Dear design office,

We equip the workshops of the region's vocational schools. We are preparing a tender for a small six-axis table-top robot arm with a two-finger gripper, on which students will learn to program and to load lathes and mills. We expect to call off 300 a year. Price weighs most in the award; the ceiling is EUR 15,000 an arm, without controller.

The arm must handle 3 kg at the flange, gripper included. Take its centre 50 mm beyond the flange and a lift at 2 g, so 90 N. Reach is 635 mm from the base axis to the wrist centre, repeatability 0.1 mm. From base to flange the axes must reach 240, 210, 240, 375, 300 and 375 degrees a second, and the base must turn half a turn each way. The gripper takes parts 20 to 30 mm wide, up to 1.5 kg and slightly oily.

The arm stands on our tables, whose M8 T-slots lie 200 mm apart, on no more than 320 x 320 mm. With stand and gripper it may weigh 65 kg, the limit of the schools' lift trolleys. Tools fit ISO 9409-1-31.5-4-M5. Air is 6 bar in 4 mm tube.

The controllers come under another lot. Each gives 77 V DC at 10 A (20 A peak), 24 V at 2.5 A for logic, 24 V at 2 A for brakes, and RS-485, through one M23 plug. An emergency stop cuts the motor and brake supplies.

After a stop the arm must not sink and the gripper must not drop its part, yet a teacher must be able to free a trapped hand. If the controller fails at full speed and load, the arm must stop itself before it tears its cables.

Rooms are at 10 to 35 °C, with dust and some coolant mist but no washing down. Students catch on anything loose, so we want no cables or hoses outside the arm. Our technicians must be able to change electronics and belts at the school with hand tools.

Kind regards,
Equipment procurement, regional schools authority

---

## What 3 kg at full stretch asks of each joint

The wrist centre lies 100 + 265 + 270 = 635 mm from the base axis. The flange is 75 mm further and the load 50 mm beyond that, so the load hangs 660 mm from the shoulder axis A2.

I estimate the links with their contents at 8.5 kg (upper arm), 3.5 kg (elbow), 3 kg (forearm) and 1.5 kg (wrist). They load A2 with about 40 N m, and the 3 kg adds 19 N m. In the 2 g lift, the load gives 90 N x 0.66 m = 59 N m, link weight 40 and link inertia about 42.

| Axis | Held, N m | In the lift, N m | Drive, rated / peak |
|---|---|---|---|
| A2 shoulder | 59 | 141 | 87 / 160 |
| A3 elbow | 20 | 54 | 44 / 80 |
| A4 forearm roll | 3.7 | 11 | 14 / 25 |
| A5 wrist bend | 3.7 | 11 | 5.4 / 19 |

On a level table the base axis A1 only accelerates. With about 4.3 kg m² at full stretch, its 130 N m peak gives 30 rad/s². A6 has 4 N m, enough for 3 kg held 136 mm off its axis.

## Keeping backlash and cables out of the joints

| Choice | Alternative | Why it loses |
|---|---|---|
| Strain wave reducers | Planetary, 3 arcmin | 0.66 mm of play at 760 mm, against 0.1 |
| Hollow drives on A1 to A4 | Solid shafts, harness outside | Loose loops at every joint |
| A3 motor in the upper arm, 20:30 belt | Same motor direct on the gear | Its solid shaft would block the harness's way through the elbow |
| Drag block in the A1 stop | One fixed stop and pin | Their width takes away part of the full circle |

A1 and A2 share one drive, which serves the price. Gear, motor, brake and encoder sit in line on a hollow shaft. Its motor gives (1.35 − 0.1) x 101 x 0.7 = 88 N m continuously. The A3 motor gives 47 through its belt (97%), and A4 gives 17.

The 77 V bus sets the windings. A4 is the tightest: 62.5 rpm x 81 x 12.5 mV/rpm = 63 V.

The upper arm lies beside the shoulder and forearm, so the wrist stays in the plane of the base axis. One crossed roller bearing carries each of A1 to A4. Twelve M4 screws on a 77 mm circle join the arm to A2. At 160 N m each must hold 346 N by friction, which needs 2.3 kN of preload at a coefficient of 0.15.

## A wrist that fits its fork

The A5 motor lies across the forearm and drives the wrist's 80:1 reducer by a 1:1 belt. The A6 motor, its reducer and the flange are in line in a wrist body 58 mm wide, which swings in a 61 mm gap. Air passes the hollow A6 shaft in a standing 4 mm pipe, so the flange turns without end.

The bought gripper closes by springs of at least 80 N a jaw and opens by air. The air enters through its mounting face, as a tube to a port in its side would lie loose outside the arm. Its pads stand 34 mm apart open and 18 mm closed. A 1.5 kg part at 2 g needs 44 N, so a friction coefficient of 44 / 160 = 0.28. On oil that leaves no margin, so the fingers must carry the part by its shape, a pair for each shape.

## Stopping without the controller

All six axes have spring-applied brakes. Together they draw 45 W, or 1.9 A of the 2 A available. Three buttons on the shoulder feed them from the logic supply, which stays on after a stop: one for A1, one for A2, one for A3 with the wrist. While one is pressed, the amplifiers' program shorts the freed motors' windings, so that the arm sinks slowly; its speed is to be tested.

Hard stops with polyurethane buffers lie 3° beyond the limits of A1, A2, A3 and A5. I estimate the A1 run-on at 58 J. Its 90 mm buffer takes that in 25 mm, at a mean of 2.3 kN and a peak of about 4.6. A motor still driving at 130 N m would add 43 J on that way, for which the buffer has yet to be sized.

## Pieces for 300 arms a year

Sand patterns suit this volume and the price: a steel die for each link would have few castings to pay for it, and milling the hollow links from solid would waste most of the block. The castings have 2° of draft, and only seats and joints are machined; the column alone has straight walls and is turned all over.

| Pieces | Material | Process |
|---|---|---|
| Foot, column | Cast iron | Sand cast, machined |
| Shoulder, upper arm, their covers, elbow housing, forearm | A356 | Sand cast, milled |
| Elbow, cable and belt covers | PA12 | Printed |
| Drive housings, shields, hub, wrist body and cap, pulleys, adapter, clamp discs, fingers | 6061-T6 | Turned or milled |
| Hollow shafts; drag block | 42CrMo4 | Turned, ground; milled |
| Turntable, trunnion, bearing retainer | C45 | Turned |
| Tool flange | Stainless 303 | Turned, drilled |
| Cable tubes, air pipe | Stainless 304 | Sawn; pipe ground |
| Tube guides | Acetal | Turned |
| Motor and connector plates; board bracket | DC01 | Laser; bracket also bent |
| Table angles | S235 | Laser, bent |
| Amplifier rack | 5052-H32 | Laser |
| Rails | 6063-T6 | Sawn profile |
| Stop buffers; finger pads | TPU, 95 Shore A; NBR | Routed; cut |
| Circuit boards | FR4 | Etched, placed |

Reducers, motors, brakes, encoders, bearings, seals, belts and the gripper are bought.

## One harness through the middle

The amplifiers ride in the arm, three in the shoulder and three in the elbow, so a common supply crosses the joints. Seven lines pass A1. They fill 69 mm² of the 167 mm² in the 14.6 mm mouth of its cable tube. The bundle is clamped on both sides of A1 to A3.

## Building it and opening it again

1. Fit the A1 drive to the column, thread it, and screw the shoulder on from below.
2. Add the foot, connector plate and rails.
3. Fit the shoulder boards and A2, then the upper arm with A3, threading each joint as it closes.
4. Lay the spare A3 belt round the harness, then add the elbow and A4. Build forearm and wrist on the bench, tension the A5 belt and close its cover, then screw them to the A4 hub.
5. Fit the elbow boards, tension the A3 belt, set the zeros, close the other covers and mount the gripper.

The covers come off with hex keys and give access to the boards. The A3 belt and the encoders of A1, A2 and A4, however, sit round the harness.

## Check against the brief

| Target | Verdict |
|---|---|
| 3 kg, 90 N in the lift | Drives meet it by calculation, A2 with 141 of 160 N m on estimated link masses; links to be load-tested |
| Reach 635 mm | Met, 635 |
| Axis speeds | Windings allow them; to be tested under load |
| Half a turn each way | Met, ±180° |
| Repeatability 0.1 mm | To be tested |
| Parts 20 to 30 mm wide | Met with the flat pads, 18 to 34; the opening of the shaped fingers to be checked |
| 1.5 kg, oily | Missed with the flat pads; shaped fingers to be worked out from the schools' parts and tested |
| Table slots, 200 mm | Met, 9 mm holes for M8 bolts, 200 mm apart |
| 320 x 320 mm | Met, 271 x 277 with socket, without plug |
| 65 kg | Met on the 55.4 kg mass budget; to be weighed |
| Tool flange, air | Met, four M5 on 31.5 mm, 20 mm recess, 5 mm pin; union for 4 mm tube |
| Controller supply | Brakes draw 1.9 of 2 A by their ratings, a thin margin; all three supplies to be tested |
| No sinking, no dropped part | Brakes and springs hold without supply: 202 N m at A2 against 59, 81 at A3 against 20, 24 at A4 and 16 at A5 against 3.7; an oily part also needs the shaped fingers; to be tested |
| Freeing a hand | Missed at the gripper, where a trapped finger needs air or force to open the jaws; it needs a hand lever, whose grip on both jaws and clearance from the forearm have to be worked out; the buttons free the arm, though someone must support it, as a released axis sinks, at a speed to be tested |
| Self-stopping | Missed on A4, which has only its brake; it needs a buffered stop, which costs part of its full turn and for which the joint must make space beside its seal; the other stops to be calculated with their motors still driving, and tested |
| Dust, mist, 10 to 35 °C | A1, A4 and the tool flange have lip seals; the gaps of A2, A3 and A5 have none and need them; to be tested |
| Nothing loose outside | Missed at the wrist: two leads and a hose cross the fork; the wrist needs a cover over them, with room in the fork to be worked out |
| Service at the school | Boards and A5 belt met; encoders of A1, A2 and A4 missed, as they sit round the harness, which must be made to part at these joints too; A3 belt missed beyond the first change, as the harness must then be drawn out; for the first, a spare is laid round it at assembly and tied clear of the running belt; for later ones the harness must be made to part at the elbow |
| 300 a year | Processes chosen for it |
| EUR 15,000 | Not costed; prices of castings and bought units to be obtained; served by sand casting, the shared A1/A2 drive and the bought gripper |

Two more weak spots remain. Beyond the 135° limit of A5, the gripper's spring cover can touch the forearm in some roll positions, so the A5 stop must come earlier or the cover be flatter. The hose in the wrist pivot bends at only 2.2 times its diameter, so it needs a wider bend or a hose made for that radius, and a life test.

You will not yet find the A4 stop, the wrist's cover, the gripper's hand lever, the shaped fingers, the seals of A2, A3 and A5 and the partings of the harness in the model that follows. All six must be in it before we release it. The spare A3 belt is not drawn.

design.py (build123d, millimetres) builds the pieces and their assembly, and ends with product, the parts list, where each made piece names the folder of its shop programs. Its other words: bodies: what moves as one, the first standing still; joins: how the copies of a body hold; joints: a tree, each at 0 in the pose drawn; stops: copies that meet at the end of a range; couples: gears, screws, belts and cables; followers: pushed along until they touch; cables: drawn only; order: each copy with the way it comes from, and how far; show: about six seconds of the product at work; stands: false if it is held, hung or bolted down; mounted: what a wall, door or bench holds; pushed: stays until it is moved on; yearly: how many are made in a year; spec: the ratings, loads, sizes and flows of such a product; drives: what moves each axis; tools: tool points with their payload. Part 1 of 5:

FILE: design.py
"""Six-axis table-top robot arm for 3 kg, 635 mm reach, on two slotted rails, with a two-finger gripper.

Each link is built in its own frame: X along the link, Y along the pitch axes (+Y is the upper arm's side).
Each drive is built along Z, from the back of its gear unit toward the output.
"""

import math
from collections import defaultdict
from contextlib import contextmanager
from dataclasses import dataclass
from functools import cache
from typing import NamedTuple

from build123d import *


# ---------------------------------------------------------------- axes
A2_X, A2_Z, UPPER_LEN, FORE_LEN, WRIST_LEN = 100, 350, 265, 270, 75
A2_POSE, A3_POSE, A5_POSE = 20, 126, -105  # from upright, from straight, from straight
A1_RANGE, A2_BACK, A2_FORWARD, A3_RANGE, A4_RANGE, A5_RANGE = 180, 45, 135, 135, 180, 135
OVERTRAVEL = 3  # from the controller's limits to the hard stops

# ---------------------------------------------------------------- shop sizes
DRAFT, BLEND, LEAD_IN, EDGE_BREAK, HUB_EDGE = 2, 2.5, 0.5, 0.4, 0.1  # the broken edges of foot, upper arm and forearm are drawn sharp
PRESS_GRIP, HUB_GRIP, FINE_PLAY, CLOSE_PLAY, SLIP_PLAY, PILOT_PLAY, SPIGOT_PLAY, RIM_PLAY = 0.01, 0.02, 0.01, 0.02, 0.03, 0.04, 0.12, 0.4
PITCH, FINE_PITCH = {3: 0.5, 4: 0.7, 5: 0.8, 6: 1, 8: 1.25, 10: 1.5}, {8: 0.75, 12: 1}
CLEARANCE = {3: 3.4, 4: 4.5, 5: 5.5, 6: 6.6, 8: 9, 10: 11}
HEAD_D = {3: 5.5, 4: 7, 5: 8.5, 6: 10, 8: 13, 10: 16}  # ISO 4762
M3_COUNTERBORE = 6.4  # DIN 974
KEY_AF = {3: 2.5, 4: 3, 5: 4, 6: 5, 8: 6, 10: 8}
SUNK_HEAD = 2.24  # ISO 10642, times the thread


# ---------------------------------------------------------------- drives
@dataclass(frozen=True)
class Drive:
    """A hollow strain wave unit with crossed roller bearing, and the shaft, motor, brake and encoder behind it."""

    size: int
    outer_d: float
    ring_len: float
    length: float
    fixed_pcd: float
    fixed_m: int
    fixed_screws: int
    output_d: float
    output_pcd: float
    output_m: int
    output_screws: int
    flex_d: float
    flange_t: float
    can_d: float
    stator_d: float
    stator_len: float
    rotor_d: float
    brake_d: float
    brake_len: float
    web_t: float  # of the link on the output

    @property
    def can_bore(self):
        return self.stator_d or self.brake_d + 4

    @property
    def can_end(self):
        return STATOR_Z - (self.stator_len + 3 if self.stator_len else self.brake_len + 7)

    @property
    def back(self):
        return self.can_end - SHIELD_T

    @property
    def rear_bearing_z(self):
        return self.can_end + SHIELD_SPIGOT - BEARING_W

    @property
    def rear_seat_z(self):
        """The floor of the rear bearing's seat. A wave washer preloads a motor's bearings; the belt loads those of a belt input."""
        return self.rear_bearing_z - (PRELOAD_ROOM if self.stator_len else END_PLAY)

    @property
    def brake_z(self):
        """Behind the motor; on a belt input, between the bearings."""
        return self.back if self.stator_len else FRONT_BEARING_Z

    @property
    def brake_end(self):
        return self.brake_z - self.brake_len

    @property
    def guide_z(self):
        return self.brake_end - ENCODER_LEN if self.stator_len else self.back - GUIDE_SPACER

    @property
    def wave_z(self):
        return self.length - 2 - WAVE_LEN


class Stage(NamedTuple):
    """An HTD belt stage."""

    pitch: float
    motor_teeth: int
    gear_teeth: int
    centres: float
    width: float
    face: float
    pitch_line: float
    groove_r: float
    groove_depth: float
    back: float

    def tip_r(self, teeth):
        return teeth * self.pitch / math.tau - self.pitch_line


class Pulley(NamedTuple):
    stage: Stage
    teeth: int
    shaft_d: float
    hub: bool
    key: float
    screw_angle: float | None


class WristGear(NamedTuple):
    """A flat cup-type strain wave unit with its output bearing."""

    outer_d: float
    fixed_pcd: float
    pilot_d: float
    output_d: float
    output_pcd: float
    wave_d: float
    dowel_angle: float
    back_wall: float  # 0: the motor closes it
    bore: float


class Servo(NamedTuple):
    """A servo motor with a square flange."""

    frame: float
    corner: float
    length: float
    pilot_d: float
    pcd: float
    m: int
    shaft_d: float
    shaft_len: float
    bore: float
    socket: tuple  # or the outlet of its flying leads: along the motor, across it, height
    socket_z: float
    socket_angle: float


class Stop(NamedTuple):
    """A curved groove about an axis, with a polyurethane buffer in each end."""

    radius: float
    width: float
    depth: float
    buffer: tuple  # length, width, height
    free: float  # the angle from the groove's middle to a buffer

    @property
    def sweep(self):
        return self.free + math.degrees((self.buffer[0] - self.width / 2) / self.radius)


D25 = Drive(size=25, outer_d=110, ring_len=22, length=34, fixed_pcd=102, fixed_m=4, fixed_screws=12, output_d=85, output_pcd=77, output_m=4, output_screws=12,
            flex_d=62, flange_t=6, can_d=88, stator_d=76, stator_len=42, rotor_d=46, brake_d=72, brake_len=20, web_t=12)  # A1 and A2
D20 = Drive(size=20, outer_d=90, ring_len=17, length=29, fixed_pcd=84, fixed_m=3, fixed_screws=12, output_d=70, output_pcd=62, output_m=4, output_screws=8,
            flex_d=50, flange_t=6, can_d=76, stator_d=0, stator_len=0, rotor_d=0, brake_d=60, brake_len=19, web_t=10)  # A3
D17 = Drive(size=17, outer_d=80, ring_len=18, length=27, fixed_pcd=74, fixed_m=3, fixed_screws=8, output_d=60, output_pcd=54, output_m=3, output_screws=8,
            flex_d=43, flange_t=6, can_d=66, stator_d=50, stator_len=20, rotor_d=37, brake_d=54, brake_len=14, web_t=10)  # A4
SHAFT_D, BEARING_D, BEARING_W, FRONT_BEARING_Z, END_PLAY = 25, 37, 7, -14, 0.2  # bearing 6805
WAVE_WASHER, WASHER_WAVES, PRELOAD_ROOM, PRELOAD_PRESS = (30, 36.5, 0.4), 3, 1, 0.2  # bore, diameter and strip of the rear bearing's spring
SHAFT_BORE, HUB_SEAT_D, ROTOR_SEAT_D, SHOULDER_STEP, RELIEF = 18.5, 24, 28, 3, 0.1
SEAL_D, SEAL_W, SEAL_Z, DIAPHRAGM_GAP = 32, 4, -6.5, 1
STATOR_Z, COIL_END, AIR_GAP, SHIELD_T, SHIELD_SPIGOT, SHIELD_GRIP, BRAKE_GRIP = -16, 4, 0.5, 7, 2, 3.8, 10
WAVE_LEN, HUB_LEN, BRAKE_HUB_LEN, HUB_WALL, KEYED_WALL, FLAT_DEPTH = 8, 6, 12, 4.5, 3.5, 0.5
KEYS, HUB_KEY = {3: (10, 1.8, 1.4), 5: (14, 3, 2.3)}, 3  # DIN 6885 A, by width: length, depth in the shaft, depth in the hub
CIRCLIPS, CIRCLIP_W, CIRCLIP_PLAY = {24: (22.9, 1.2), 28: (26.6, 1.5)}, 3, 0.1  # DIN 471, by shaft: groove diameter, thickness
ENCODER_D, ENCODER_LEN, ENCODER_PCD, FLEX_FLANGE, FLEX_WALL, ORING_CORD = 49, 10, 42, 3, 0.6, 1.5
TUBE_D, TUBE_WALL, TUBE_PLAY, TUBE_SEAT, MOUTH_D, MOUTH_R, MOUTH_LEN, BUSH_D = 17, 1, 0.2, 3.5, 14.6, 3, 7, 22
GUIDE_T, GUIDE_SPACER, GUIDE_SPACER_PCD = 3, 18, 62
PILOT_LEN, PILOT_DEPTH, PILOT_WALL, BRAKE_PILOT_D = 1.5, 2, 2, 36  # gear unit, motor, brake, encoder and guide are centred on one another
LEAD_HOLE_D, LEAD_BUSH_LEN, LEAD_ANGLE, BRAKE_LEAD_Z, ENCODER_LEAD_Z = 9, 6.5, 160, 4, 7
DOWEL_D, DOWEL_LEN, DOWEL_SHANK, DOWEL_GRIP, DIAMOND = 3, 8, 2, 5, (2.4, 4.6)  # the pin that clocks a link on its gear unit; the diagonals of its head
A1_GEAR_Z, A2_GEAR_Y, A3_GEAR_Y, A4_GEAR_X, A5_GEAR_Y, A6_GEAR_X = 157, 60, 94, 34, 47, 42

A3_STAGE = Stage(pitch=5, motor_teeth=20, gear_teeth=30, centres=137.3, width=9, face=10, pitch_line=0.57, groove_r=1.65, groove_depth=2.2, back=1.7)  # 400-5M-9
A5_STAGE = Stage(pitch=3, motor_teeth=24, gear_teeth=24, centres=144, width=6, face=6.5, pitch_line=0.38, groove_r=0.95, groove_depth=1.3, back=1.2)  # 360-3M-6
A3_BELT_Y, A5_BELT_Y, PULLEY_FLANGE_T, PULLEY_FLANGE_RISE = 147, 48.5, 1.6, 2
A5_GEAR = WristGear(outer_d=55, fixed_pcd=49, pilot_d=42.5, output_d=31, output_pcd=24, wave_d=34, dowel_angle=30, back_wall=2.5, bore=0)
A6_GEAR = WristGear(outer_d=52, fixed_pcd=46, pilot_d=38, output_d=30, output_pcd=13.5, wave_d=28, dowel_angle=0, back_wall=0, bore=5)
GEAR_FLANGE_T, GEAR_CASE_LEN, GEAR_LEN, GEAR_ROOM, BACK_WALL_Z = 7, 17, 20, 12, 0.8
INPUT_BEARING, PILOT_BEARING = (8, 16, 5), (4, 9, 4)  # 688-2RS and 684, in the A5 gear unit
A3_SERVO = Servo(frame=80, corner=9, length=55, pilot_d=50, pcd=90, m=5, shaft_d=14, shaft_len=24, bore=0, socket=(16, 30, 10), socket_z=-22, socket_angle=180)
A5_SERVO = Servo(frame=40, corner=7, length=88, pilot_d=30, pcd=46, m=3, shaft_d=8, shaft_len=16, bore=0, socket=(14, 22, 9), socket_z=-16, socket_angle=180)
A6_SERVO = Servo(frame=40, corner=7, length=112, pilot_d=30, pcd=46, m=3, shaft_d=8, shaft_len=25, bore=5, socket=(32, 20, 13), socket_z=-104, socket_angle=90)
SERVO_PILOT_LEN, A3_SERVO_Y, A6_SERVO_X = 2.2, 140, 24
A3_SERVO_X, A5_SERVO_X = UPPER_LEN - A3_STAGE.centres, FORE_LEN - A5_STAGE.centres
A3_PLATE, A3_PLATE_SCREWS = (84, 112, 4.76), (30, 100)
A5_PLATE, A5_PLATE_SCREWS = (44, 74, 2.28), (28, 64)
PLATE_CORNER, BELT_TAKE_UP = 6, 3

# ---------------------------------------------------------------- stand, foot, column
RAIL, RAIL_LEN, RAIL_X, RAIL_CORNER, RAIL_CORE, RAIL_CAP_T = 45, 257, -14, 3, 10, 4
SLOT_W, SLOT_LIP, SLOT_ROOM, SLOT_DEPTH = 11, 4, 20, 14
CLAMP_D, CLAMP_T, CLAMP_SPACING = 26, 10, 200
ANGLE_W, ANGLE_T, ANGLE_TOP, ANGLE_TOE, ANGLE_HOLE = 20, 4.76, 9, 36, 26
FOOT_W, FOOT_T, FOOT_CORNER, FOOT_EDGE, FOOT_BLEND, FOOT_BOLTS, FOOT_SPOT_D = 198, 32, 6, 1.2, 2, 160, 23
COLLAR_D, COLLAR_Z = 189, 79
BOX_X, BOX_LEN, BOX_W, BOX_Z = -130, 90, 110, 73
FOOT_FLOOR, FOOT_ROOM_D, TUNNEL_W, TUNNEL_H, TUNNEL_Z = 12, 144, 68, 42, 37
PANEL, PANEL_SCREWS = (100, 60, 4.76), (88, 49)
SOCKET_D, SOCKET_LEN, SOCKET_FLANGE, SOCKET_SCREWS, SOCKET_Y, AIR_INLET_Y = 24, 12, 34, 26, -10, 22
SIDE_HOLE_Z = 18
UNION_LEN, DRAIN_D, EARTH_NICHE_D, EARTH_NICHE_Y, EARTH_NICHE_DEPTH = 22, 6, 18, -39, 16
COLUMN_D, RIM_D, RIM_Z, RIM_TOP = 183, 197, 168, 180
COLUMN_TOP, WAIST_SEAL, DRIVER_HOLE_D = 183, (172, 182), 11
COLUMN_BORE, COLUMN_SPIGOT_D, COLUMN_SPIGOT, COLUMN_PCD, DECK_Z, WELL_D, WELL_Z = 146, 152, 4, 167, 139, 146, 163
TABLE_D, TABLE_T, TABLE_GRIP, TABLE_PCD, TABLE_ANGLES = 150, 16, 9.5, 132, (15, 45, 135, 165, 195, 225, 315, 345)
TABLE_TOP = A1_GEAR_Z + D25.length + D25.web_t

# ---------------------------------------------------------------- shoulder
RING_D, RING_Z, RING_TOP = 190, 184, 210
POD_R, POD_LEN, POD_TILT = 81, 193, 14
CHIN = [(-166, 292), (-142, RING_Z), (82, RING_Z), (166, 308)]
CHIN_CORNER, SHOULDER_EDGE = 23, 20
SHOULDER_NEAR, SHOULDER_FAR, SHOULDER_WALL, SHOULDER_DECK, SHOULDER_THROAT_D = 58, 58, 11, 222, 88
A2_PAD_D, A2_PAD_Y, A2_BOSS_D, A2_BOSS_Y = 152, 67, 118, 41
LID_R, LID_Y, LID_DEPTH, LID_EDGE = 74, 64, 42, 29
COVER_WALL, SKIRT_T, LIP_H, LIP_INSET, LIP_SCREW_H, LIP_PLAY, PRINT_PLAY = 6, 4.5, 13, 10.5, 7, 0.12, 0.3
BUTTON_ALONG, BUTTON_PITCH, BUTTON_BELOW = -72, 25, 84
LAMP_D, LAMP_H = 22, 15
BATTERY, BATTERY_SCREWS = (34, 56, 18), 66
RACK, RACK_ALONG, RACK_Y, RACK_SCREWS, POST_D = (164, 88, 4.76), -149, 28, (54, 74), 14
RACK_BOARD_X, RACK_SCREW_X, RACK_BATTERY_X = -50, 14, 63

# ---------------------------------------------------------------- upper arm
ARM_R2, ARM_R3, ARM_EDGE = 90, 58, 42
ARM_FACE_Y, ARM_SIDE_Y, ARM_RIM_Y, ARM_FLOOR, ARM_COVER_DEPTH, ARM_COVER_EDGE = 69, 72, 138, 8, 56, 30
ARM_DRUM2_D, ARM_DRUM3_D, ARM_HUB_D, ARM_RECESS_D, ARM_RECESS_Y = 160, 106, 130, 113, 89
ARM_RIB, ARM_CLIP_Z, ARM_RING_D, ARM_RING_Y, A3_BOSS_D = (12, 40), 41, 156, 89, 102

# ---------------------------------------------------------------- elbow and forearm: rows of x, half width, half height, fullness
ELBOW_ROWS = [(-70, 54, 61, 0.86), (-32, 54, 60, 0.85), (6, 53, 57, 0.81), (44, 52, 52.5, 0.74)]
FLARE_ROWS = [(48, 51, 52, 0.7), (57, 53, 52, 0.73), (66, 57, 52, 0.79), (75, 59.5, 51.5, 0.84), (84, 60, 51, 0.86)]
FORE_ROWS = [FLARE_ROWS[-1], (146, 60, 47.5, 0.9), (208, 60, 44.5, 0.93), (FORE_LEN, 60, 43, 0.95)]
TAIL_X, ELBOW_FRONT, FORE_ROOT, FORE_SEAM = ELBOW_ROWS[0][0], ELBOW_ROWS[-1][0], FLARE_ROWS[0][0], FLARE_ROWS[-1][0]
SEAM_SEAL, SEAM_SQUEEZE = (D17.outer_d, 100), 0.5
ELBOW_SEAM = 1  # of the cover, off the middle plane
ELBOW_ROOM_R, ELBOW_ROOM_FRONT_R, ELBOW_FLOOR_Y, ELBOW_ROOM_EDGE, ELBOW_LIP_T = 52.5, 43.5, 45, 24, 5
BULKHEAD_X, BULKHEAD_D, A3_PAD_D, A3_PAD_Y, A3_PAD_H, SHELL_WALL = 15, 92, 82, 68, 33, 2.5
WRIST_BOARD_X, WRIST_BOARD_Y, ELBOW_SCREW_X = -62, 4, (-70, -10)
BRACKET_Y, BRACKET_T, BRACKET_FOOT, BRACKET_HOLE, BRACKET_SCREWS = 39, 2.28, 18, 12, 40
A4_HUB_D, A4_HUB_END, A4_HUB_SCREW_X, A4_HUB_SCREW_R, A4_HUB_ANGLES = 84, 80, 74.5, 48, (60, 120, 240, 300)
HUB_DOWEL_D, HUB_DOWEL_LEN, HUB_DOWEL_PCD = 5, 10, 73
CHEEK_Y, FORK_GAP, THROAT_X, FORK_FLARE, FORK_FLARE_Z = 40, 61, 160, 12, 22
FORE_ROOM, FORE_ROOM_X, FORE_WINDOW, FORE_NECK_D = (66, 64, 80), 121, (56, 52), 56
FORE_COVER_SCREWS = [(95, 37), (168, 36), (257, 33)]
FORE_COVER_SEAT, PULLEY_ROOM_D = 6, 29
PORT_X, PORT, PORT_H, SCOOP_X = 228, (26, 34), 9, 178
VALVE, VALVE_AT, VALVE_SCREWS = (34, 12, 10), (194, 20), 20

# ---------------------------------------------------------------- wrist, flange, gripper
WRIST_D, WRIST_TAIL_D, WRIST_BACK, WRIST_TAPER_X, WRIST_FRONT, WRIST_CAP_D, WRIST_CAP_END = 64, 57, -40, -20, 44, 58, 68.5
WRIST_W, WRIST_POCKET, WRIST_LEAD_W, WRIST_LEAD_Y, WRIST_SCREW_Y, FLANGE_SEAL_D = 58, 41, 13, 25.5, 23.6, 47
TRUNNION_D, TRUNNION_PILOT, TRUNNION_FLANGE_D, TRUNNION_FLANGE_T, TRUNNION_PCD, TRUNNION_BORE = 31, 2.5, 45, 3, 37, 20
RETAINER_D, RETAINER_FLANGE_D, RETAINER_T, RETAINER_PCD = 46, 60, 2.5, 53
PIPE_D, PIPE_WALL, PIPE_END, PIPE_LEAD_IN, PIPE_WAY, PORT_DEPTH = 4, 0.75, 67.5, (0.35, 1.3), 4.3, 4.5
PIPE_SEAL, A6_SEAL, A6_O_RING = (PIPE_D, 8, 2), (A6_SERVO.shaft_d, A6_SERVO.pilot_d, 7), 36
NIPPLE_M, NIPPLE_LEN, NIPPLE_AF, NIPPLE_HEAD = 8, 10, 11, 3
FLANGE_D, FLANGE_RECESS_D, FLANGE_RECESS, FLANGE_PCD, FLANGE_PIN_D, FLANGE_GRIP = 40, 20, 6, 31.5, 5, 4  # ISO 9409-1-31.5-4-M5
ADAPTER_D, ADAPTER_T, ADAPTER_CHAMFER = 68, 12, 3
ADAPTER_PILOT, ADAPTER_GLAND, PASSAGE_D = FLANGE_RECESS - 0.1, 1, 3.3
GRIPPER, GRIPPER_SCREWS = (60, 34, 34), (44, 24)
GRIPPER_SIDE_HOLES, GRIPPER_SIDE_Z, SENSOR_SLOT, SENSOR_SLOT_Z = (32, 12), 12, 3, (12, 23)
SPRING_COVER, SPRING_COVER_Z = (28, 28, 8), 20
SPRING_COVER_SCREWS, SPRING_COVER_GRIP = 13, 4.5
JAW, JAW_OPEN, JAW_STROKE, JAW_PROUD = (16, 14, 10), 17, 8, 2
FINGER_LEN, FINGER_T, FINGER_W, FINGER_FOOT_H, FINGER_IN = 62, 16, 16, 8, 18
JAW_SCREW_X, JAW_SCREWS = 13.5, 7
PAD_LEN, PAD_T, PAD_SUNK, PAD_LIP = 28, 2, 1, 3
FITTING_D, FITTING_H, FITTING_OUT_Z, FITTING_OUT = 9, 14, 9.5, 14  # a low elbow, which clears the forearm

# ---------------------------------------------------------------- hard stops and zero notches
# The buffers, of 95 Shore A, take a run-on at full speed with 3 kg, the rotor included:
#   A1 58 J in 25 mm at 4.6 kN, A2 34 J in 21 mm at 3.2 kN, A5 1.7 J in 3.6 mm at 0.95 kN.
STOP_PIN_D, STOP_PIN_LEN, STOP_PIN_PROUD, A3_PIN_SPOT_D = 12, 32, 16, 22
A1_PIN_R, DRAG_ROOM, DRAG_T, DRAG_STEP, DRAG_PLAY = 62, 54, 23.5, (8.5, 3), 0.2
A2_STOP_R, A3_STOP_R, A3_STOP_Y, A3_STOP_BOSS = 66, 57, 74, (30, 25)
A3_LUG_ROOT, A3_LUG_TIP, A3_LUG_Y, A3_LEDGE_W = (36, 5), (55, 12), 58.5, 56  # root and tip: x, half width; the forearm turns under the lug
A3_BUFFER_T, A3_BUFFER_CORNER = 11, 3.5
A3_BUFFER_FACE = A3_STOP_R * math.sin(math.radians(A3_RANGE + OVERTRAVEL)) - STOP_PIN_D / 2
A5_STOP_R, A5_PIN_D, A5_PIN_LEN = 29, 6, 16
A1_GROOVE = Stop(radius=76, width=14, depth=COLUMN_TOP - WELL_Z, buffer=(90, 13, 18), free=DRAG_ROOM)
A2_GROOVE = Stop(radius=A2_STOP_R, width=14, depth=15, buffer=(78, 12, 14), free=(A2_FORWARD + A2_BACK) / 2 + OVERTRAVEL + math.degrees(STOP_PIN_D / 2 / A2_STOP_R))
A5_GROOVE = Stop(radius=A5_STOP_R, width=8, depth=6, buffer=(12, 7, 6), free=A5_RANGE + OVERTRAVEL + math.degrees(A5_PIN_D / 2 / A5_STOP_R))
NOTCH_W, NOTCH_LEN, NOTCH_DEPTH = 4, 18, 2.5  # at an axis's zero, a 4 mm gauge enters both sides of the joint
A1_ZERO_R, A2_ZERO_R, A3_ZERO_R, A4_ZERO_R, A5_ZERO_R, A3_ZERO_ANGLE, A4_ZERO_ANGLE = 94, 66, 36, 52.5, 36.5, 75, 45

# ---------------------------------------------------------------- harness clamps and earth lugs
CLIP_D, CLIP_REACH, CLIP_W, CLIP_T, CHEEK_CLIPS = 7, 10, 8, 1, [(170, -10), (205, -22)]
BUNDLE_D = {1: 12, 2: 10, 3: 10, 4: 12}  # by axis
CLIP_POST, CLIP_POST_R, CLIP_POST_ANGLES = 30, 32, {1: 330, 2: 150}  # on the brakes of A1 and A2
TIE_REACH, TIE_T, TIE_H = 22, 3, 32
A6_TIE_X, A6_TIE_W, A6_TIE_T, A6_TIE_HEAD, A6_BUNDLE = -51, 3.6, 1, (6, 4), (6, 4.2)  # the bundle: between its outer lanes, and its height
LUG_D, LUG_T, LUG_LEN, LUG_BARREL = 8, 0.8, 15, (2.5, 3.6, 8)  # DIN 46234
LUG_ANGLES = {"base": (20, -20), "shoulder": (-100, -55), "upper arm": (80, -80), "elbow": (200, 160, 340, 20), "forearm": (180,)}

# ---------------------------------------------------------------- amplifier and power boards
BOARD, BOARD_CORNER, BOARD_SCREWS = (58, 76, 1.6), 4, (49, 67)
BOARD_PLUGS = {"bus": -22.8, "motor": -7.3, "brake": 4.5, "encoder": 14, "aux": 24.6}  # along the +X edge
POWER_PLUGS = {"trunk": -21, "control": -8, "wrist": 4, "battery": 14.8, "panel": 23.8}
PLUG_LEN, PLUG_AXIS = 6, 2.5
PEG_D, PEG_X, PEG_SPANS = 1.7, 25.5, {"bus": 10, "wrist": 10, "control": 5}  # Molex Nano-Fit
LOW_SPACER, STACK_SPACER = 8, 12
STACK_PLUG, STACK_PLUG_AT, STACK_HEADER_H = (5, 23), (-25, -16), 2.5

X, Y, Z = Vector(1, 0, 0), Vector(0, 1, 0), Vector(0, 0, 1)
SLOPE = math.tan(math.radians(DRAFT))
ON_BASE = (Align.CENTER, Align.CENTER, Align.MIN)


# ================================================================ places
def facing(point, out, across=None):
    """A place whose Z points along out."""
    return Location(Plane(point, across or (Y if abs(out.X) > 0.9 else X), out))


def up(z):
    return Pos(0, 0, z)


FLIP = Rot(180, 0, 0)


def circle_of(place, pcd, count, start=0):
    return [place * Rot(0, 0, start + 360 * k / count) * Pos(pcd / 2, 0, 0) for k in range(count)]


def corners_of(place, spacing):
    return [place * Pos(i * spacing[0] / 2, j * spacing[1] / 2, 0) for i, j in ((-1, -1), (1, -1), (1, 1), (-1, 1))]


def radial(place, radius, angle=0):
    """A place on a cylinder about the given place's Z, pointing outward."""
    return place * Rot(0, 0, angle) * Pos(radius, 0, 0) * Rot(0, 90, 0)


def arc(length, radius):
    """The angle that a length takes up on a circle."""
    return math.degrees(math.asin(length / radius))


NEAR, FAR, AHEAD = facing((0, 0, 0), -Y), facing((0, 0, 0), Y), facing((0, 0, 0), X)
POD = Pos(A2_X, 0, A2_Z) * Rot(0, -POD_TILT, 0)  # the shoulder's long axis, from A2
AT_A2, AT_A3, AT_A5 = Pos(A2_X, 0, A2_Z), Pos(UPPER_LEN, 0, 0), Pos(FORE_LEN, 0, 0)
LID_SEAT, ARM_COVER_SEAT = POD * NEAR * up(LID_Y) * Pos(-POD_LEN, 0, 0), FAR * up(ARM_RIM_Y)
LID_OUTLINE, ARM_OUTLINE = (LID_R, LID_R, POD_LEN), (ARM_R2, ARM_R3, UPPER_LEN)
ELBOW_OUTLINE = (ELBOW_ROOM_R, ELBOW_ROOM_FRONT_R, ELBOW_FRONT - TAIL_X)
ELBOW_COVER_SEAT, BULKHEAD_BACK = NEAR * Pos(TAIL_X, 0, 0), Plane((BULKHEAD_X + 1, 0, 0), z_dir=(1, SLOPE, 0))

BASE = up(RAIL)
UPPER = BASE * AT_A2 * Rot(0, A2_POSE - 90, 0)
FORE = UPPER * AT_A3 * Rot(0, A3_POSE, 0)
WRIST = FORE * AT_A5 * Rot(0, A5_POSE, 0)

A1_DRIVE, A2_DRIVE = up(A1_GEAR_Z), FAR * up(A2_GEAR_Y)  # each about its own axis
A3_DRIVE, A4_DRIVE = NEAR * up(-A3_GEAR_Y), AHEAD * up(A4_GEAR_X)
A5_DRIVE, A6_DRIVE = NEAR * up(-A5_GEAR_Y), AHEAD * up(A6_GEAR_X)
A3_MOUNT, A5_MOUNT, A6_MOUNT = facing((A3_SERVO_X, A3_SERVO_Y, 0), Y), facing((A5_SERVO_X, CHEEK_Y, 0), Y), AHEAD * up(A6_SERVO_X)
PANEL_SEAT = facing((BOX_X, 0, TUNNEL_Z), -X)
RACK_SEAT = POD * facing((RACK_ALONG, RACK_Y, 0), -Y)
FOOT_EARTH, RACK_EARTH = PANEL_SEAT * Pos(EARTH_NICHE_Y, 0, -EARTH_NICHE_DEPTH), Pos(RACK_SCREW_X, -34, RACK[2])
ARM_EARTH, ELBOW_EARTH = A2_DRIVE * Pos(-23, 0, D25.length + D25.web_t), facing((-30, 30, 36), -Y)
ELBOW_CLIP = facing((-22, 42, -32), -Y) * Rot(0, 0, 40)
TIE_SEAT = up(D25.length + D25.web_t) * Rot(0, 0, -90)
WRIST_STACK = facing((WRIST_BOARD_X, WRIST_BOARD_Y, 0), -X, -Y)
BRACKET_SEAT = WRIST_STACK * FLIP
A1_GROOVE_FACE, A2_GROOVE_FACE = up(COLUMN_TOP) * Rot(0, 0, 90), NEAR * up(-ARM_FACE_Y)
A3_STOP = facing((UPPER_LEN - A3_STOP_R, A3_STOP_Y, 0), -Y)
A3_BUFFER_SEATS = [FAR * up(A3_PAD_Y - A3_BUFFER_T), FAR * up(A3_PAD_Y) * FLIP]
FLANGE_FACE = facing((WRIST_LEN, 0, 0), X, Z)
HERE = Location()


# ================================================================ outer forms and cast rooms
def oval(r0, r1, length, grow=0):
    """Two circles, at the origin and at length along X, joined by their tangents."""
    lean = math.asin((r0 - r1) / length)
    r0, r1, s, c = r0 + grow, r1 + grow, math.sin(lean), math.cos(lean)
    with BuildSketch(mode=Mode.PRIVATE) as sketch:
        with BuildLine():
            ThreePointArc((r0 * s, r0 * c), (-r0, 0), (r0 * s, -r0 * c))
            Line((r0 * s, -r0 * c), (length + r1 * s, -r1 * c))
            ThreePointArc((length + r1 * s, -r1 * c), (length + r1, 0), (length + r1 * s, r1 * c))
            Line((length + r1 * s, r1 * c), (r0 * s, r0 * c))
        make_face()
    return sketch.sketch


def disc(d):
    with BuildSketch(mode=Mode.PRIVATE) as sketch:
        Circle(d / 2)
    return sketch.sketch


def slab(width, height, corner):
    with BuildSketch(mode=Mode.PRIVATE) as sketch:
        RectangleRounded(width, height, corner)
    return sketch.sketch


def pad(place, outline, height, edge=0):
    """The outline drawn up from the place with draft, its top edge rounded."""
    with BuildPart(mode=Mode.PRIVATE) as part:
        extrude(outline, height, taper=DRAFT)
        if edge:
            fillet(part.faces().sort_by(Axis.Z)[-1].edges(), edge)
    return place * part.part


def boss(place, d, height, edge=0):
    """A round boss with draft, whose top of diameter d lies at the place."""
    return pad(place * up(-height), disc(d + 2 * SLOPE * height), height, edge)


def quarter(row, side, top, pull):
    """A quarter of a link's section, from its flank to its crown. It leans in from the parting, which is square to pull."""
    x, half_w, half_h, full = row
    flank = (half_w - (SLOPE * full * half_h if pull == "Z" else 0), full * half_h)
    crown = (full * half_w, half_h - (SLOPE * full * half_w if pull == "Y" else 0))
    return Edge.make_bezier(*[(x, side * y, top * z) for y, z in ((half_w, 0), flank, crown, (0, half_h))])


def section(row, pull, sides=(1, -1), tops=(1, -1)):
    """A link's section, or a half or a quarter of it."""
    outline = Wire([quarter(row, side, top, pull) for side in sides for top in tops[::side]])
    if outline.is_closed:
        return Face(outline)
    ends = [outline @ 1, *([(row[0], 0, 0)] if len(sides) == len(tops) else []), outline @ 0]
    return Face(Wire([*outline.edges(), *[Edge.make_line(a, b) for a, b in zip(ends, ends[1:])]]))


def limb(rows, pull, round_end=None, sides=(1, -1), wall=0):
    """A loft through the rows, closed at row round_end by half a turn of that section about Y."""
    rows = [(x, half_w - wall, half_h - wall, full) for x, half_w, half_h, full in rows]
    with BuildPart(mode=Mode.PRIVATE) as part:
        loft([section(row, pull, sides) for row in rows])
        if round_end is not None:
            revolve(section(rows[round_end], pull, sides, (1,)), Axis((rows[round_end][0], 0, 0), Y if round_end else -Y), 180)
    return part.part


def block(x0, x1, y0, y1, z0, z1):
    return Solid.make_box(x1 - x0, y1 - y0, z1 - z0, Plane((x0, y0, z0)))


def foot_form(below=0, above=0):
    """Plate, collar and connector box. The arguments are stock on the machined faces."""
    with BuildPart(mode=Mode.PRIVATE) as part:
        add(pad(up(-below), slab(FOOT_W + 2 * SLOPE * below, FOOT_W + 2 * SLOPE * below, FOOT_CORNER), FOOT_T + below, FOOT_EDGE))
        add(pad(up(FOOT_T - 2), disc(COLLAR_D), COLLAR_Z + above - FOOT_T + 2))
        fillet(part.edges(Select.NEW), FOOT_BLEND + 0.1)
        add(pad(Pos(BOX_X - 5 + BOX_LEN / 2, 0, -below), slab(BOX_LEN + 2 * SLOPE * below, BOX_W + 2 * SLOPE * below, FOOT_CORNER + 1), BOX_Z + below, 3))
        fillet(part.edges(Select.NEW), FOOT_BLEND)
    return part.part


def foot_room(past=1):
    with BuildPart(mode=Mode.PRIVATE) as part:
        add(boss(up(FOOT_FLOOR) * FLIP, FOOT_ROOM_D - 2, COLLAR_Z + past - FOOT_FLOOR, 3))
        extrude(facing((-40, 0, TUNNEL_Z), -X) * slab(TUNNEL_W, TUNNEL_H, 8), -BOX_X - 36 + past)
    return part.part


def shoulder_outline(inset=0):
    with BuildSketch(mode=Mode.PRIVATE) as sketch:
        add(Pos(A2_X, A2_Z) * Rot(0, 0, 180 + POD_TILT) * oval(POD_R, POD_R, POD_LEN))
        Polygon(*CHIN, align=None)
        fillet(sketch.vertices().group_by(Axis.Y)[0], CHIN_CORNER)
        waist = [v for v in sketch.vertices() if 250 < v.Y < 310 and abs(v.X) > 135]
        fillet(waist, 2 * CHIN_CORNER)
        if inset:
            offset(amount=-inset)
            with Locations((-TABLE_D / 2 - inset, SHOULDER_DECK)):
                RectangleRounded(300, 100, 6, align=(Align.MIN, Align.MAX), mode=Mode.SUBTRACT)
            fillet(sketch.vertices().group_by(Axis.Y)[0].sort_by(Axis.X)[-1], CHIN_CORNER - inset)
            fillet(sketch.vertices().filter_by_position(Axis.Y, 0, SHOULDER_DECK + 1).sort_by(Axis.X)[-1], CHIN_CORNER - inset)
    return sketch.sketch


def shoulder_block(inset=0):
    outline = shoulder_outline(inset)
    with BuildPart(mode=Mode.PRIVATE) as part:
        add(pad(NEAR, outline, SHOULDER_NEAR - inset, SHOULDER_EDGE - inset))
        add(pad(NEAR, outline, SHOULDER_FAR - inset, SHOULDER_EDGE - inset).mirror(Plane.XZ))
    return part.part


def shoulder_form(stock=0):
    """Housing, the plinth of its cover, the pad round A2 and the ring over the column."""
    with BuildPart(mode=Mode.PRIVATE) as part:
        add(shoulder_block())
        add(pad(LID_SEAT * up(-30), oval(*LID_OUTLINE, 30 * SLOPE), 30 + LIP_H + stock))
        fillet(part.edges(Select.NEW), BLEND)
        add(pad(AT_A2 * FAR * up(A2_PAD_Y - 30), disc(A2_PAD_D + 60 * SLOPE), 30 + stock))
        fillet(part.edges(Select.NEW), BLEND)
        with BuildSketch(Plane.XZ) as ring:
            Polygon((0, RING_Z), (RING_D / 2, RING_Z), (RING_D / 2, RING_TOP), (30, RING_TOP + 6), (0, RING_TOP + 6), align=None)
            fillet(ring.vertices().group_by(Axis.X)[-1].sort_by(Axis.Y)[-1], 4)
        revolve(axis=Axis.Z)
    return part.part


def shoulder_room(past=1):
    """The inside with its opening, less the boss round A2 and the posts of the amplifier rack"""
    with BuildPart(mode=Mode.PRIVATE) as part:
        add(shoulder_block(SHOULDER_WALL))
        add(pad(LID_SEAT * up(-30), oval(*LID_OUTLINE, (30 + LIP_H) * SLOPE - LIP_INSET), 30 + LIP_H + past))
        add(boss(AT_A2 * NEAR * up(-A2_BOSS_Y), A2_BOSS_D, 20, 3), mode=Mode.SUBTRACT)
        add([boss(place * up(2), POST_D, 25) for place in RACK_THREADS.places], mode=Mode.SUBTRACT)
    return part.part


def arm_form(stock=0):
    """A tapering tub with a deeply rounded inner side, and a drum at each axis."""
    top = LIP_H + stock
    with BuildPart(mode=Mode.PRIVATE) as part:
        add(pad(ARM_COVER_SEAT * up(top) * FLIP, oval(*ARM_OUTLINE, SLOPE * top), ARM_RIM_Y + top - ARM_SIDE_Y, ARM_EDGE))
        for x, d in ((0, ARM_DRUM2_D), (UPPER_LEN, ARM_DRUM3_D)):
            add(boss(facing((x, ARM_FACE_Y - stock, 0), -Y), d - 2 * SLOPE * stock, 45 + stock))
            fillet(part.edges(Select.NEW), BLEND)
    return part.part


def arm_room(past=1):
    """The inside, less the hub on A2, the bosses of the A3 gear and of both stops, and the four ribs that carry the A3 motor"""
    top = LIP_H + past
    with BuildPart(mode=Mode.PRIVATE) as part:
        add(pad(ARM_COVER_SEAT * up(top) * FLIP, oval(*ARM_OUTLINE, past * SLOPE - LIP_INSET), ARM_RIM_Y + top - ARM_SIDE_Y - ARM_FLOOR, ARM_EDGE - ARM_FLOOR - 2))
        add(boss(A2_DRIVE * up(D25.length + D25.web_t + 2), ARM_HUB_D, 35, 12), mode=Mode.SUBTRACT)
        add(boss(FAR * up(ARM_RING_Y), ARM_RING_D, 12), mode=Mode.SUBTRACT)
        add(boss(AT_A3 * FAR * up(A3_GEAR_Y + D20.flange_t), A3_BOSS_D, 24), mode=Mode.SUBTRACT)
        add(boss(A3_STOP * FLIP * up(A3_STOP_BOSS[1]), *A3_STOP_BOSS), mode=Mode.SUBTRACT)
        for place in A3_PLATE_THREADS.places:
            outward = Pos(0, 0, math.copysign((ARM_RIB[1] - ARM_RIB[0]) / 2, place.position.Z))
            grow = 2 * SLOPE * 65
            add(pad(outward * place * up(2 - 65), slab(ARM_RIB[0] + grow, ARM_RIB[1] + grow, 7), 65), mode=Mode.SUBTRACT)
    return part.part


def elbow_form(stock=0):
    """The far half of the housing with its rim, the round bulkhead of A4, and the pad on A3 with the ledge of its stop."""
    with BuildPart(mode=Mode.PRIVATE) as part:
        add(limb(ELBOW_ROWS, "Y", 0))
        split(bisect_by=Plane.XZ.offset(LIP_H), keep=Keep.BOTTOM)
        extrude(AHEAD * up(BULKHEAD_X) * Rot(0, 0, 20) * disc(BULKHEAD_D), ELBOW_FRONT - BULKHEAD_X)
        add(boss(FAR * up(A3_PAD_Y + stock), A3_PAD_D - 2 * SLOPE * stock, A3_PAD_H + stock))
        add(pad(FAR * Pos(ELBOW_FRONT, 0, A3_PAD_Y - A3_PAD_H), slab(50, A3_LEDGE_W + 46 * SLOPE, 3), A3_PAD_H + stock))
        split(bisect_by=Plane.YZ.offset(ELBOW_FRONT), keep=Keep.BOTTOM)
    return part.part


def elbow_room():
    """The inside behind the bulkhead, less the posts of board bracket, earth screw and cable clip"""
    top = 60
    with BuildPart(mode=Mode.PRIVATE) as part:
        add(pad(ELBOW_COVER_SEAT * up(top) * FLIP, oval(*ELBOW_OUTLINE, top * SLOPE), top + ELBOW_FLOOR_Y, ELBOW_ROOM_EDGE))
        split(bisect_by=BULKHEAD_BACK, keep=Keep.BOTTOM)
        add([boss(place * up(1.5), POST_D, 20) for place in (*BRACKET_THREADS.places, ELBOW_EARTH, ELBOW_CLIP)], mode=Mode.SUBTRACT)
    return part.part


@cache
def forearm_skin():
    return limb(FORE_ROWS, "Z", -1)


def forearm_form():
    with BuildPart(mode=Mode.PRIVATE) as part:
        add(limb(FLARE_ROWS, "Z"))
        add(forearm_skin())
        add(fork_gap(), mode=Mode.SUBTRACT)
    return part.part


def forearm_room(past=1):
    """The room of the A5 motor, its windows to both cheeks and its neck to A4"""
    with BuildPart(mode=Mode.PRIVATE) as part:
        add(pad(Pos(FORE_ROOM_X, 0, 0), slab(*FORE_ROOM[:2], 12), FORE_ROOM[2] / 2, 8))
        add(pad(Pos(FORE_ROOM_X, 0, 0), slab(FORE_WINDOW[0], 2 * (CHEEK_Y + past + 10), 8), FORE_WINDOW[1] / 2, 5))
        mirror(about=Plane.XY)
        extrude(AHEAD * up(FORE_ROOT - past) * disc(FORE_NECK_D), FORE_ROOM_X - 15 - FORE_ROOT + past)
    return part.part


def fork_gap():
    """It flares toward the edges of the cheeks, where the tool passes at the ends of A5."""
    def outline(z):
        flare = max(abs(z) - FORK_FLARE_Z, 0) * (math.tan(math.radians(FORK_FLARE)) - SLOPE)
        return Pos(THROAT_X + 100, 0, z) * slab(200 + 2 * abs(z) * SLOPE, FORK_GAP + 2 * (abs(z) * SLOPE + flare), 8)

    with BuildPart(mode=Mode.PRIVATE) as part:
        loft([outline(z) for z in (-60, -FORK_FLARE_Z, 0, FORK_FLARE_Z, 60)], ruled=True)
    return part.part


# ================================================================ machined features
class Holes(NamedTuple):
    """Like holes. Each place lies in the mouth, with Z out of the metal.

    kind: drill (through), tap, ream, flat (counterbore or spot face), pocket (milled round), seat (a fitted bore with a lead-in),
    notch (a slot that runs out along the place's X)."""

    name: str
    places: list
    kind: str
    d: float
    depth: float
    above: float = 0  # metal that may stand over the mouth
    sink: float = 0
    fine: bool = False

    @property
    def pitch(self):
        return (FINE_PITCH if self.fine else PITCH)[self.d]

    @property
    def drill(self):
        """Diameter of the twist drill, and how deep its full diameter goes."""
        if self.kind == "tap":
            return round(self.d - self.pitch + 0.01, 1), self.depth + 2 * self.pitch
        return (round(self.d) - (0.5 if self.d > 13 else 0.2), self.depth + 1) if self.kind == "ream" else (self.d, self.depth + 0.5)


def threads(name, places, m, depth, through=False, fine=False):
    holes = Holes(name, places, "tap", m, depth, fine=fine)
    return holes._replace(depth=depth + 2.5 * holes.pitch * through)


def zero_notch(face, radius, angle=0, depth=NOTCH_DEPTH):
    return Holes("zero notch", circle_of(face, 2 * radius, 1, angle), "notch", NOTCH_W, depth)


def clearances(name, places, m, depth):
    return Holes(name, places, "drill", CLEARANCE[m], depth)


def lifted(places, z):
    return [place * up(z) for place in places]


def hole_form(holes):
    r, top = holes.d / 2, holes.above + 0.5
    if holes.kind == "notch":
        with BuildSketch(Plane((NOTCH_LEN / 2, 0, top)), mode=Mode.PRIVATE) as slot:
            SlotCenterToCenter(NOTCH_LEN, holes.d)
        return Solid.extrude(slot.sketch.face(), -Z * (top + holes.depth))
    mouth = holes.sink / 2 - r if holes.sink else LEAD_IN * (holes.kind == "seat")
    points = [(0, top), (r + mouth, top), *([(r + mouth, 0), (r, -mouth)] if mouth else [])]
    if holes.kind in ("flat", "pocket", "seat"):
        points += [(r, -holes.depth), (0, -holes.depth)]
    else:
        d, deep = holes.drill
        points += [(r, -holes.depth), (d / 2, -holes.depth)] * (holes.kind != "drill") + [(d / 2, -deep), (0, -deep - 0.3 * d)]
    return Solid.revolve(Face(Wire.make_polygon([(x, 0, z) for x, z in points])), 360, Axis.Z)


def cut(*features):
    """Takes the holes out of the piece that is being built."""
    for holes in features:
        form = hole_form(holes)
        add([place * form for place in holes.places], mode=Mode.SUBTRACT)


def stepped(start, outside, inside, edge=EDGE_BREAK):
    """The half section (r, z) of a turned piece from steps (diameter, z where it ends), with its outer corners chamfered."""
    def run(steps):
        return [(d / 2, z) for (d, end), begin in zip(steps, [start, *(z for _, z in steps)]) for z in (begin, end)]

    corners, points = [Vector(p) for p in run(outside) + run(inside)[::-1]], []
    for before, corner, after in zip(corners[-1:] + corners, corners, corners[1:] + corners):
        a, b = corner - before, after - corner
        broken = edge and corner.X > 0 and a.cross(b).Z > 0 and min(a.length, b.length) > 2.2 * edge
        points += [corner - a.normalized() * edge, corner + b.normalized() * edge] if broken else [corner]
    return [(p.X, p.Y) for p in points]


def spin(points, mode=Mode.ADD, place=HERE):
    """Revolves a half section (r, z) into the piece that is being built."""
    with BuildSketch(Plane.XZ, mode=Mode.PRIVATE) as half:
        Polygon(*points, align=None)
    revolve(place * half.sketch, Axis.Z.located(place), mode=mode)


def annulus(bore, d, z0, z1, mode=Mode.ADD, place=HERE):
    spin([(bore / 2, z0), (d / 2, z0), (d / 2, z1), (bore / 2, z1)], mode, place)


def fixed_circle(drive, place):
    return circle_of(place, drive.fixed_pcd, drive.fixed_screws)


def output_circle(drive, place):
    return circle_of(place, drive.output_pcd, drive.output_screws, 180 / drive.output_screws)


def output_dowel(drive):
    return Pos(drive.output_pcd / 2, 0, drive.length)


def output_holes(drive, place):
    """Screw and dowel holes of a link on a gear unit's output."""
    face = place * up(drive.length) * FLIP
    return [clearances("output screws", output_circle(drive, face), drive.output_m, drive.web_t + 2),
            Holes("output dowel", [place * output_dowel(drive) * FLIP], "ream", DOWEL_SHANK, DOWEL_GRIP)]


def output_seats(drive, place, pilot):
    face = place * up(drive.length) * FLIP
    return [Holes("output pilot", [face * up(pilot)], "seat", drive.output_d, pilot),
            Holes("seal seat", [face], "seat", SEAL_D, SEAL_W + 1),
            Holes("cable tube", [face * up(-SEAL_W - 1)], "seat", TUBE_D + TUBE_PLAY, drive.web_t - 1)]


def output_bore(drive):
    """The same seats as steps of a turned piece."""
    return [(drive.output_d, drive.length), (SEAL_D, drive.length + SEAL_W + 1), (TUBE_D + TUBE_PLAY, drive.length + drive.web_t)]


def rim_places(seat, outline, spots):
    """Places on the skirt of an oval cover. A spot is the share of the length and the direction outward; +-90 is a straight side."""
    r0, r1, length = outline
    lean = math.degrees(math.asin((r0 - r1) / length))
    return [radial(seat * Pos(share * length, 0, LIP_SCREW_H), r0 + share * (r1 - r0) - LIP_SCREW_H * SLOPE, angle - math.copysign(lean, angle) * (abs(angle) == 90))
            for share, angle in spots]


def lip_relief(seat, outline, grow, height):
    """What is milled away round a lip."""
    with BuildSketch(mode=Mode.PRIVATE) as band:
        add(oval(*outline, grow + 11))
        add(oval(*outline, grow), mode=Mode.SUBTRACT)
    extrude(seat * band.sketch, height, dir=Plane(seat).z_dir, mode=Mode.SUBTRACT)


def sunk_holes(places, m, depth):
    return Holes("cover screws", places, "drill", CLEARANCE[m], depth, sink=SUNK_HEAD * m + 0.4)


def lip_threads(places, m):
    return threads("cover screws", lifted(places, LIP_SCREW_H * SLOPE - SKIRT_T), m, LIP_INSET - SKIRT_T + 0.5, True)


# Foot and column
FOOT_BOLT_SEATS = corners_of(up(FOOT_T - 1.5), (FOOT_BOLTS, FOOT_BOLTS))
COLUMN_THREADS = threads("foot screws", circle_of(up(COLLAR_Z) * FLIP, COLUMN_PCD, 6, 30), 8, 17)
COLUMN_SCREW_GRIP = 66
COLUMN_SCREW_SEATS = lifted(COLUMN_THREADS.places, COLUMN_SCREW_GRIP)
COLUMN_DOWEL = Pos(COLUMN_PCD / 2, 0, COLLAR_Z)

PANEL_THREADS = threads("connector plate", corners_of(PANEL_SEAT, PANEL_SCREWS), 4, 9)
FOOT_HOLES = [
    Holes("column pilot", [up(COLLAR_Z)], "seat", COLUMN_SPIGOT_D, COLUMN_SPIGOT + 1),
    Holes("column screw heads", COLUMN_SCREW_SEATS, "flat", 14, 0, above=COLLAR_Z - COLUMN_SCREW_GRIP),
    clearances("column screws", COLUMN_SCREW_SEATS, 8, COLUMN_SCREW_GRIP),
    Holes("column dowel", [COLUMN_DOWEL], "ream", 5.99, 8),
    Holes("bolt seats", FOOT_BOLT_SEATS, "flat", FOOT_SPOT_D, 0, above=1.5),
    clearances("bolts", corners_of(FLIP, (FOOT_BOLTS, FOOT_BOLTS)), 10, FOOT_T),
    PANEL_THREADS,
    Holes("outer earth strap", [radial(up(SIDE_HOLE_Z), FOOT_W / 2 - SIDE_HOLE_Z * SLOPE, -90)], "tap", 5, 6.5, sink=8),
    Holes("drain", [FLIP], "drill", DRAIN_D, FOOT_FLOOR),
    Holes("earth niche", [FOOT_EARTH], "pocket", EARTH_NICHE_D, 0, above=EARTH_NICHE_DEPTH),
    threads("earth screw", [FOOT_EARTH], 4, 7),
]
TABLE_SCREW_PLACES = [up(TABLE_TOP) * FLIP * Rot(0, 0, angle) * Pos(TABLE_PCD / 2, 0, 0) for angle in TABLE_ANGLES]
TABLE_DOWEL = Pos(TABLE_PCD / 2, 0, TABLE_TOP)
A1_PIN = Pos(0, -A1_PIN_R, TABLE_TOP - TABLE_T - A1_GEAR_Z) * FLIP
DRAG_ANGLE = DRAG_ROOM - arc(STOP_PIN_D / 2, A1_PIN_R) - (A1_RANGE + OVERTRAVEL - 180)
DRAG_RADII = D25.outer_d / 2 + DRAG_PLAY, A1_GROOVE.radius + A1_GROOVE.width / 2 - DRAG_PLAY
COLUMN_HOLES = [
    zero_notch(up(RIM_TOP), A1_ZERO_R),
    threads("gear screws", fixed_circle(D25, A1_DRIVE * up(-D25.flange_t)), D25.fixed_m, A1_GEAR_Z - D25.flange_t - DECK_Z, True),
    Holes("driver holes", [place * FLIP * up(WELL_Z - TABLE_TOP) for place in TABLE_SCREW_PLACES], "drill", DRIVER_HOLE_D, WELL_Z - DECK_Z),
    COLUMN_THREADS,
    Holes("foot dowel", [COLUMN_DOWEL * FLIP], "ream", 6.02, 9),
]
COLUMN_SECTION = stepped(COLLAR_Z - COLUMN_SPIGOT, [(COLUMN_SPIGOT_D - SPIGOT_PLAY, COLLAR_Z), (COLUMN_D, RIM_Z), (RIM_D, RIM_TOP), (WAIST_SEAL[0], COLUMN_TOP)],
                         [(COLUMN_BORE, DECK_Z), (D25.can_d + 2, A1_GEAR_Z - D25.flange_t), (D25.outer_d, WELL_Z), (WELL_D, COLUMN_TOP)], 1)
TABLE_SECTION = stepped(TABLE_TOP - TABLE_T - A1_GEAR_Z, [(TABLE_D - SPIGOT_PLAY, TABLE_TOP - A1_GEAR_Z)], output_bore(D25))
TIE_THREAD = threads("harness tie", [TIE_SEAT * Pos(TIE_REACH, 0, 0)], 3, 6)
TABLE_SCREW_SEATS = [up(-A1_GEAR_Z - TABLE_GRIP) * place for place in TABLE_SCREW_PLACES]
TABLE_HOLES = [*output_holes(D25, HERE), TIE_THREAD,
               Holes("stop pin", [A1_PIN], "ream", STOP_PIN_D - CLOSE_PLAY, TABLE_T + 1),
               Holes("shoulder screw heads", TABLE_SCREW_SEATS, "flat", DRIVER_HOLE_D, 0, above=TABLE_T - TABLE_GRIP),
               clearances("shoulder screws", TABLE_SCREW_SEATS, 6, TABLE_GRIP),
               Holes("shoulder dowel", [up(-A1_GEAR_Z - TABLE_T) * TABLE_DOWEL * FLIP], "ream", 5.98, TABLE_T + 1)]

# Shoulder
LID_SPOTS = [(0.1, 90), (0.75, 90), (0, 200), (1, -20)]
BUTTON_PLACES = [POD * facing((BUTTON_ALONG + k * BUTTON_PITCH, -SHOULDER_NEAR, -BUTTON_BELOW), -Y) for k in (-1, 0, 1)]
LAMP_PLACE = AT_A2 * up(POD_R - 2.5)
STOP_PIN_PLACE = AT_A2 * Rot(0, (A2_FORWARD - A2_BACK) / 2 - 90, 0) * facing((A2_STOP_R, A2_PAD_Y, 0), Y)
RACK_THREADS = threads("rack screws", corners_of(RACK_SEAT * Pos(RACK_SCREW_X, 0, 0), RACK_SCREWS), 5, 9)
A2_SEAT = AT_A2 * A2_DRIVE * up(-D25.flange_t)
SHOULDER_HOLES = [
    Holes("gear seat", [AT_A2 * FAR * up(A2_PAD_Y)], "seat", D25.outer_d, A2_PAD_Y - A2_GEAR_Y + D25.flange_t),
    Holes("motor way", [A2_SEAT], "pocket", D25.can_d + 2, A2_GEAR_Y - D25.flange_t - A2_BOSS_Y + 1),
    threads("gear screws", fixed_circle(D25, A2_SEAT), D25.fixed_m, 8.5),
    Holes("stop pin", [STOP_PIN_PLACE], "ream", STOP_PIN_D - CLOSE_PLAY, STOP_PIN_LEN - STOP_PIN_PROUD),
    zero_notch(AT_A2 * FAR * up(A2_PAD_Y), A2_ZERO_R, 90),
    zero_notch(up(RING_Z) * FLIP, A1_ZERO_R),
    Holes("turntable seat", [up(RING_Z) * FLIP], "seat", TABLE_D, TABLE_TOP - RING_Z),
    Holes("throat", [up(TABLE_TOP) * FLIP], "pocket", SHOULDER_THROAT_D, 6),
    Holes("cable way", [up(TABLE_TOP + 6) * FLIP], "pocket", SHOULDER_THROAT_D - 20, SHOULDER_DECK - TABLE_TOP - 3),
    threads("turntable screws", TABLE_SCREW_PLACES, 6, 12),
    Holes("turntable dowel", [TABLE_DOWEL * FLIP], "ream", 6.02, 9),
    Holes("rack seats", RACK_THREADS.places, "flat", POST_D + 2, 0, above=2),
    RACK_THREADS,
    threads("buttons", BUTTON_PLACES, 8, SHOULDER_WALL, True, fine=True),
    Holes("lamp seat", [LAMP_PLACE], "flat", LAMP_D + 1, 0, above=3),
    threads("lamp", [LAMP_PLACE], 12, SHOULDER_WALL, True, fine=True),
    lip_threads(rim_places(LID_SEAT, LID_OUTLINE, LID_SPOTS), 4),
]

# Upper arm
ARM_SPOTS = [(0.15, 90), (0.8, 90), (0.15, -90), (0.8, -90), (0, 180), (1, 0)]
A3_PLATE_THREADS = threads("motor plate", corners_of(A3_MOUNT, A3_PLATE_SCREWS), 4, 10)
A3_SEAT = AT_A3 * A3_DRIVE * up(D20.ring_len) * FLIP
A3_WALL, A3_SEAT_LEN = A3_GEAR_Y - D20.ring_len - ARM_FACE_Y, D20.ring_len + D20.flange_t - 1
ARM_HOLES = [
    Holes("gear room", [NEAR * up(-ARM_FACE_Y)], "pocket", ARM_RECESS_D, ARM_RECESS_Y - ARM_FACE_Y),
    *output_seats(D25, A2_DRIVE, A2_GEAR_Y + D25.length - ARM_RECESS_Y),
    *output_holes(D25, A2_DRIVE),
    Holes("screw face", [A2_DRIVE * up(D25.length + D25.web_t)], "pocket", D25.output_d + 4, 0, above=2),
    threads("earth screw", [ARM_EARTH], 4, 7),
    TIE_THREAD._replace(places=[A2_DRIVE * place for place in TIE_THREAD.places]),
    Holes("elbow gear room", [A3_SEAT * up(A3_SEAT_LEN)], "pocket", D20.outer_d + 1.5, 0, above=25),
    Holes("elbow gear seat", [A3_SEAT * up(A3_SEAT_LEN)], "seat", D20.outer_d, A3_SEAT_LEN),
    Holes("elbow output way", [A3_SEAT * FLIP * up(A3_WALL)], "pocket", D20.output_d + 2, A3_WALL + 4),
    threads("elbow gear screws", fixed_circle(D20, A3_SEAT * FLIP * up(A3_WALL)), D20.fixed_m, A3_WALL, True),
    Holes("motor plate seats", A3_PLATE_THREADS.places, "flat", 20, 0, above=2),
    A3_PLATE_THREADS,
    Holes("stop pin seat", [A3_STOP], "flat", A3_PIN_SPOT_D, 0, above=A3_STOP_Y - ARM_FACE_Y),
    Holes("stop pin", [A3_STOP], "ream", STOP_PIN_D - CLOSE_PLAY, STOP_PIN_LEN - STOP_PIN_PROUD),
    zero_notch(NEAR * up(-ARM_FACE_Y), A2_ZERO_R, 180),
    zero_notch(AT_A3 * NEAR * up(-ARM_FACE_Y), A3_ZERO_R, A3_ZERO_ANGLE),
    lip_threads(rim_places(ARM_COVER_SEAT, ARM_OUTLINE, ARM_SPOTS), 4),
]

# Elbow housing
BRACKET_THREADS = threads("board bracket", circle_of(facing((WRIST_BOARD_X + BRACKET_HOLE, BRACKET_Y, 0), -Y), BRACKET_SCREWS, 2, 90), 4, 7)
A4_SEAT = A4_DRIVE * up(-D17.flange_t)
A3_SCREW_SEATS = output_circle(D20, A3_DRIVE * up(D20.length + D20.web_t))
A3_SEAT_DEPTH = A3_GEAR_Y - D20.length - D20.web_t + BULKHEAD_D / 2 + 1


def elbow_height(x):
    """Half the height of the elbow housing at its seam."""
    (x0, _, h0, _), (x1, _, h1, _) = ELBOW_ROWS[0], ELBOW_ROWS[-1]
    return h0 + (h1 - h0) * ((x - x0) / (x1 - x0)) ** 2


ELBOW_SCREW_PLACES = [facing((x, -LIP_SCREW_H, top * (elbow_height(x) - 0.3)), Z * top) for x in ELBOW_SCREW_X for top in (1, -1)]
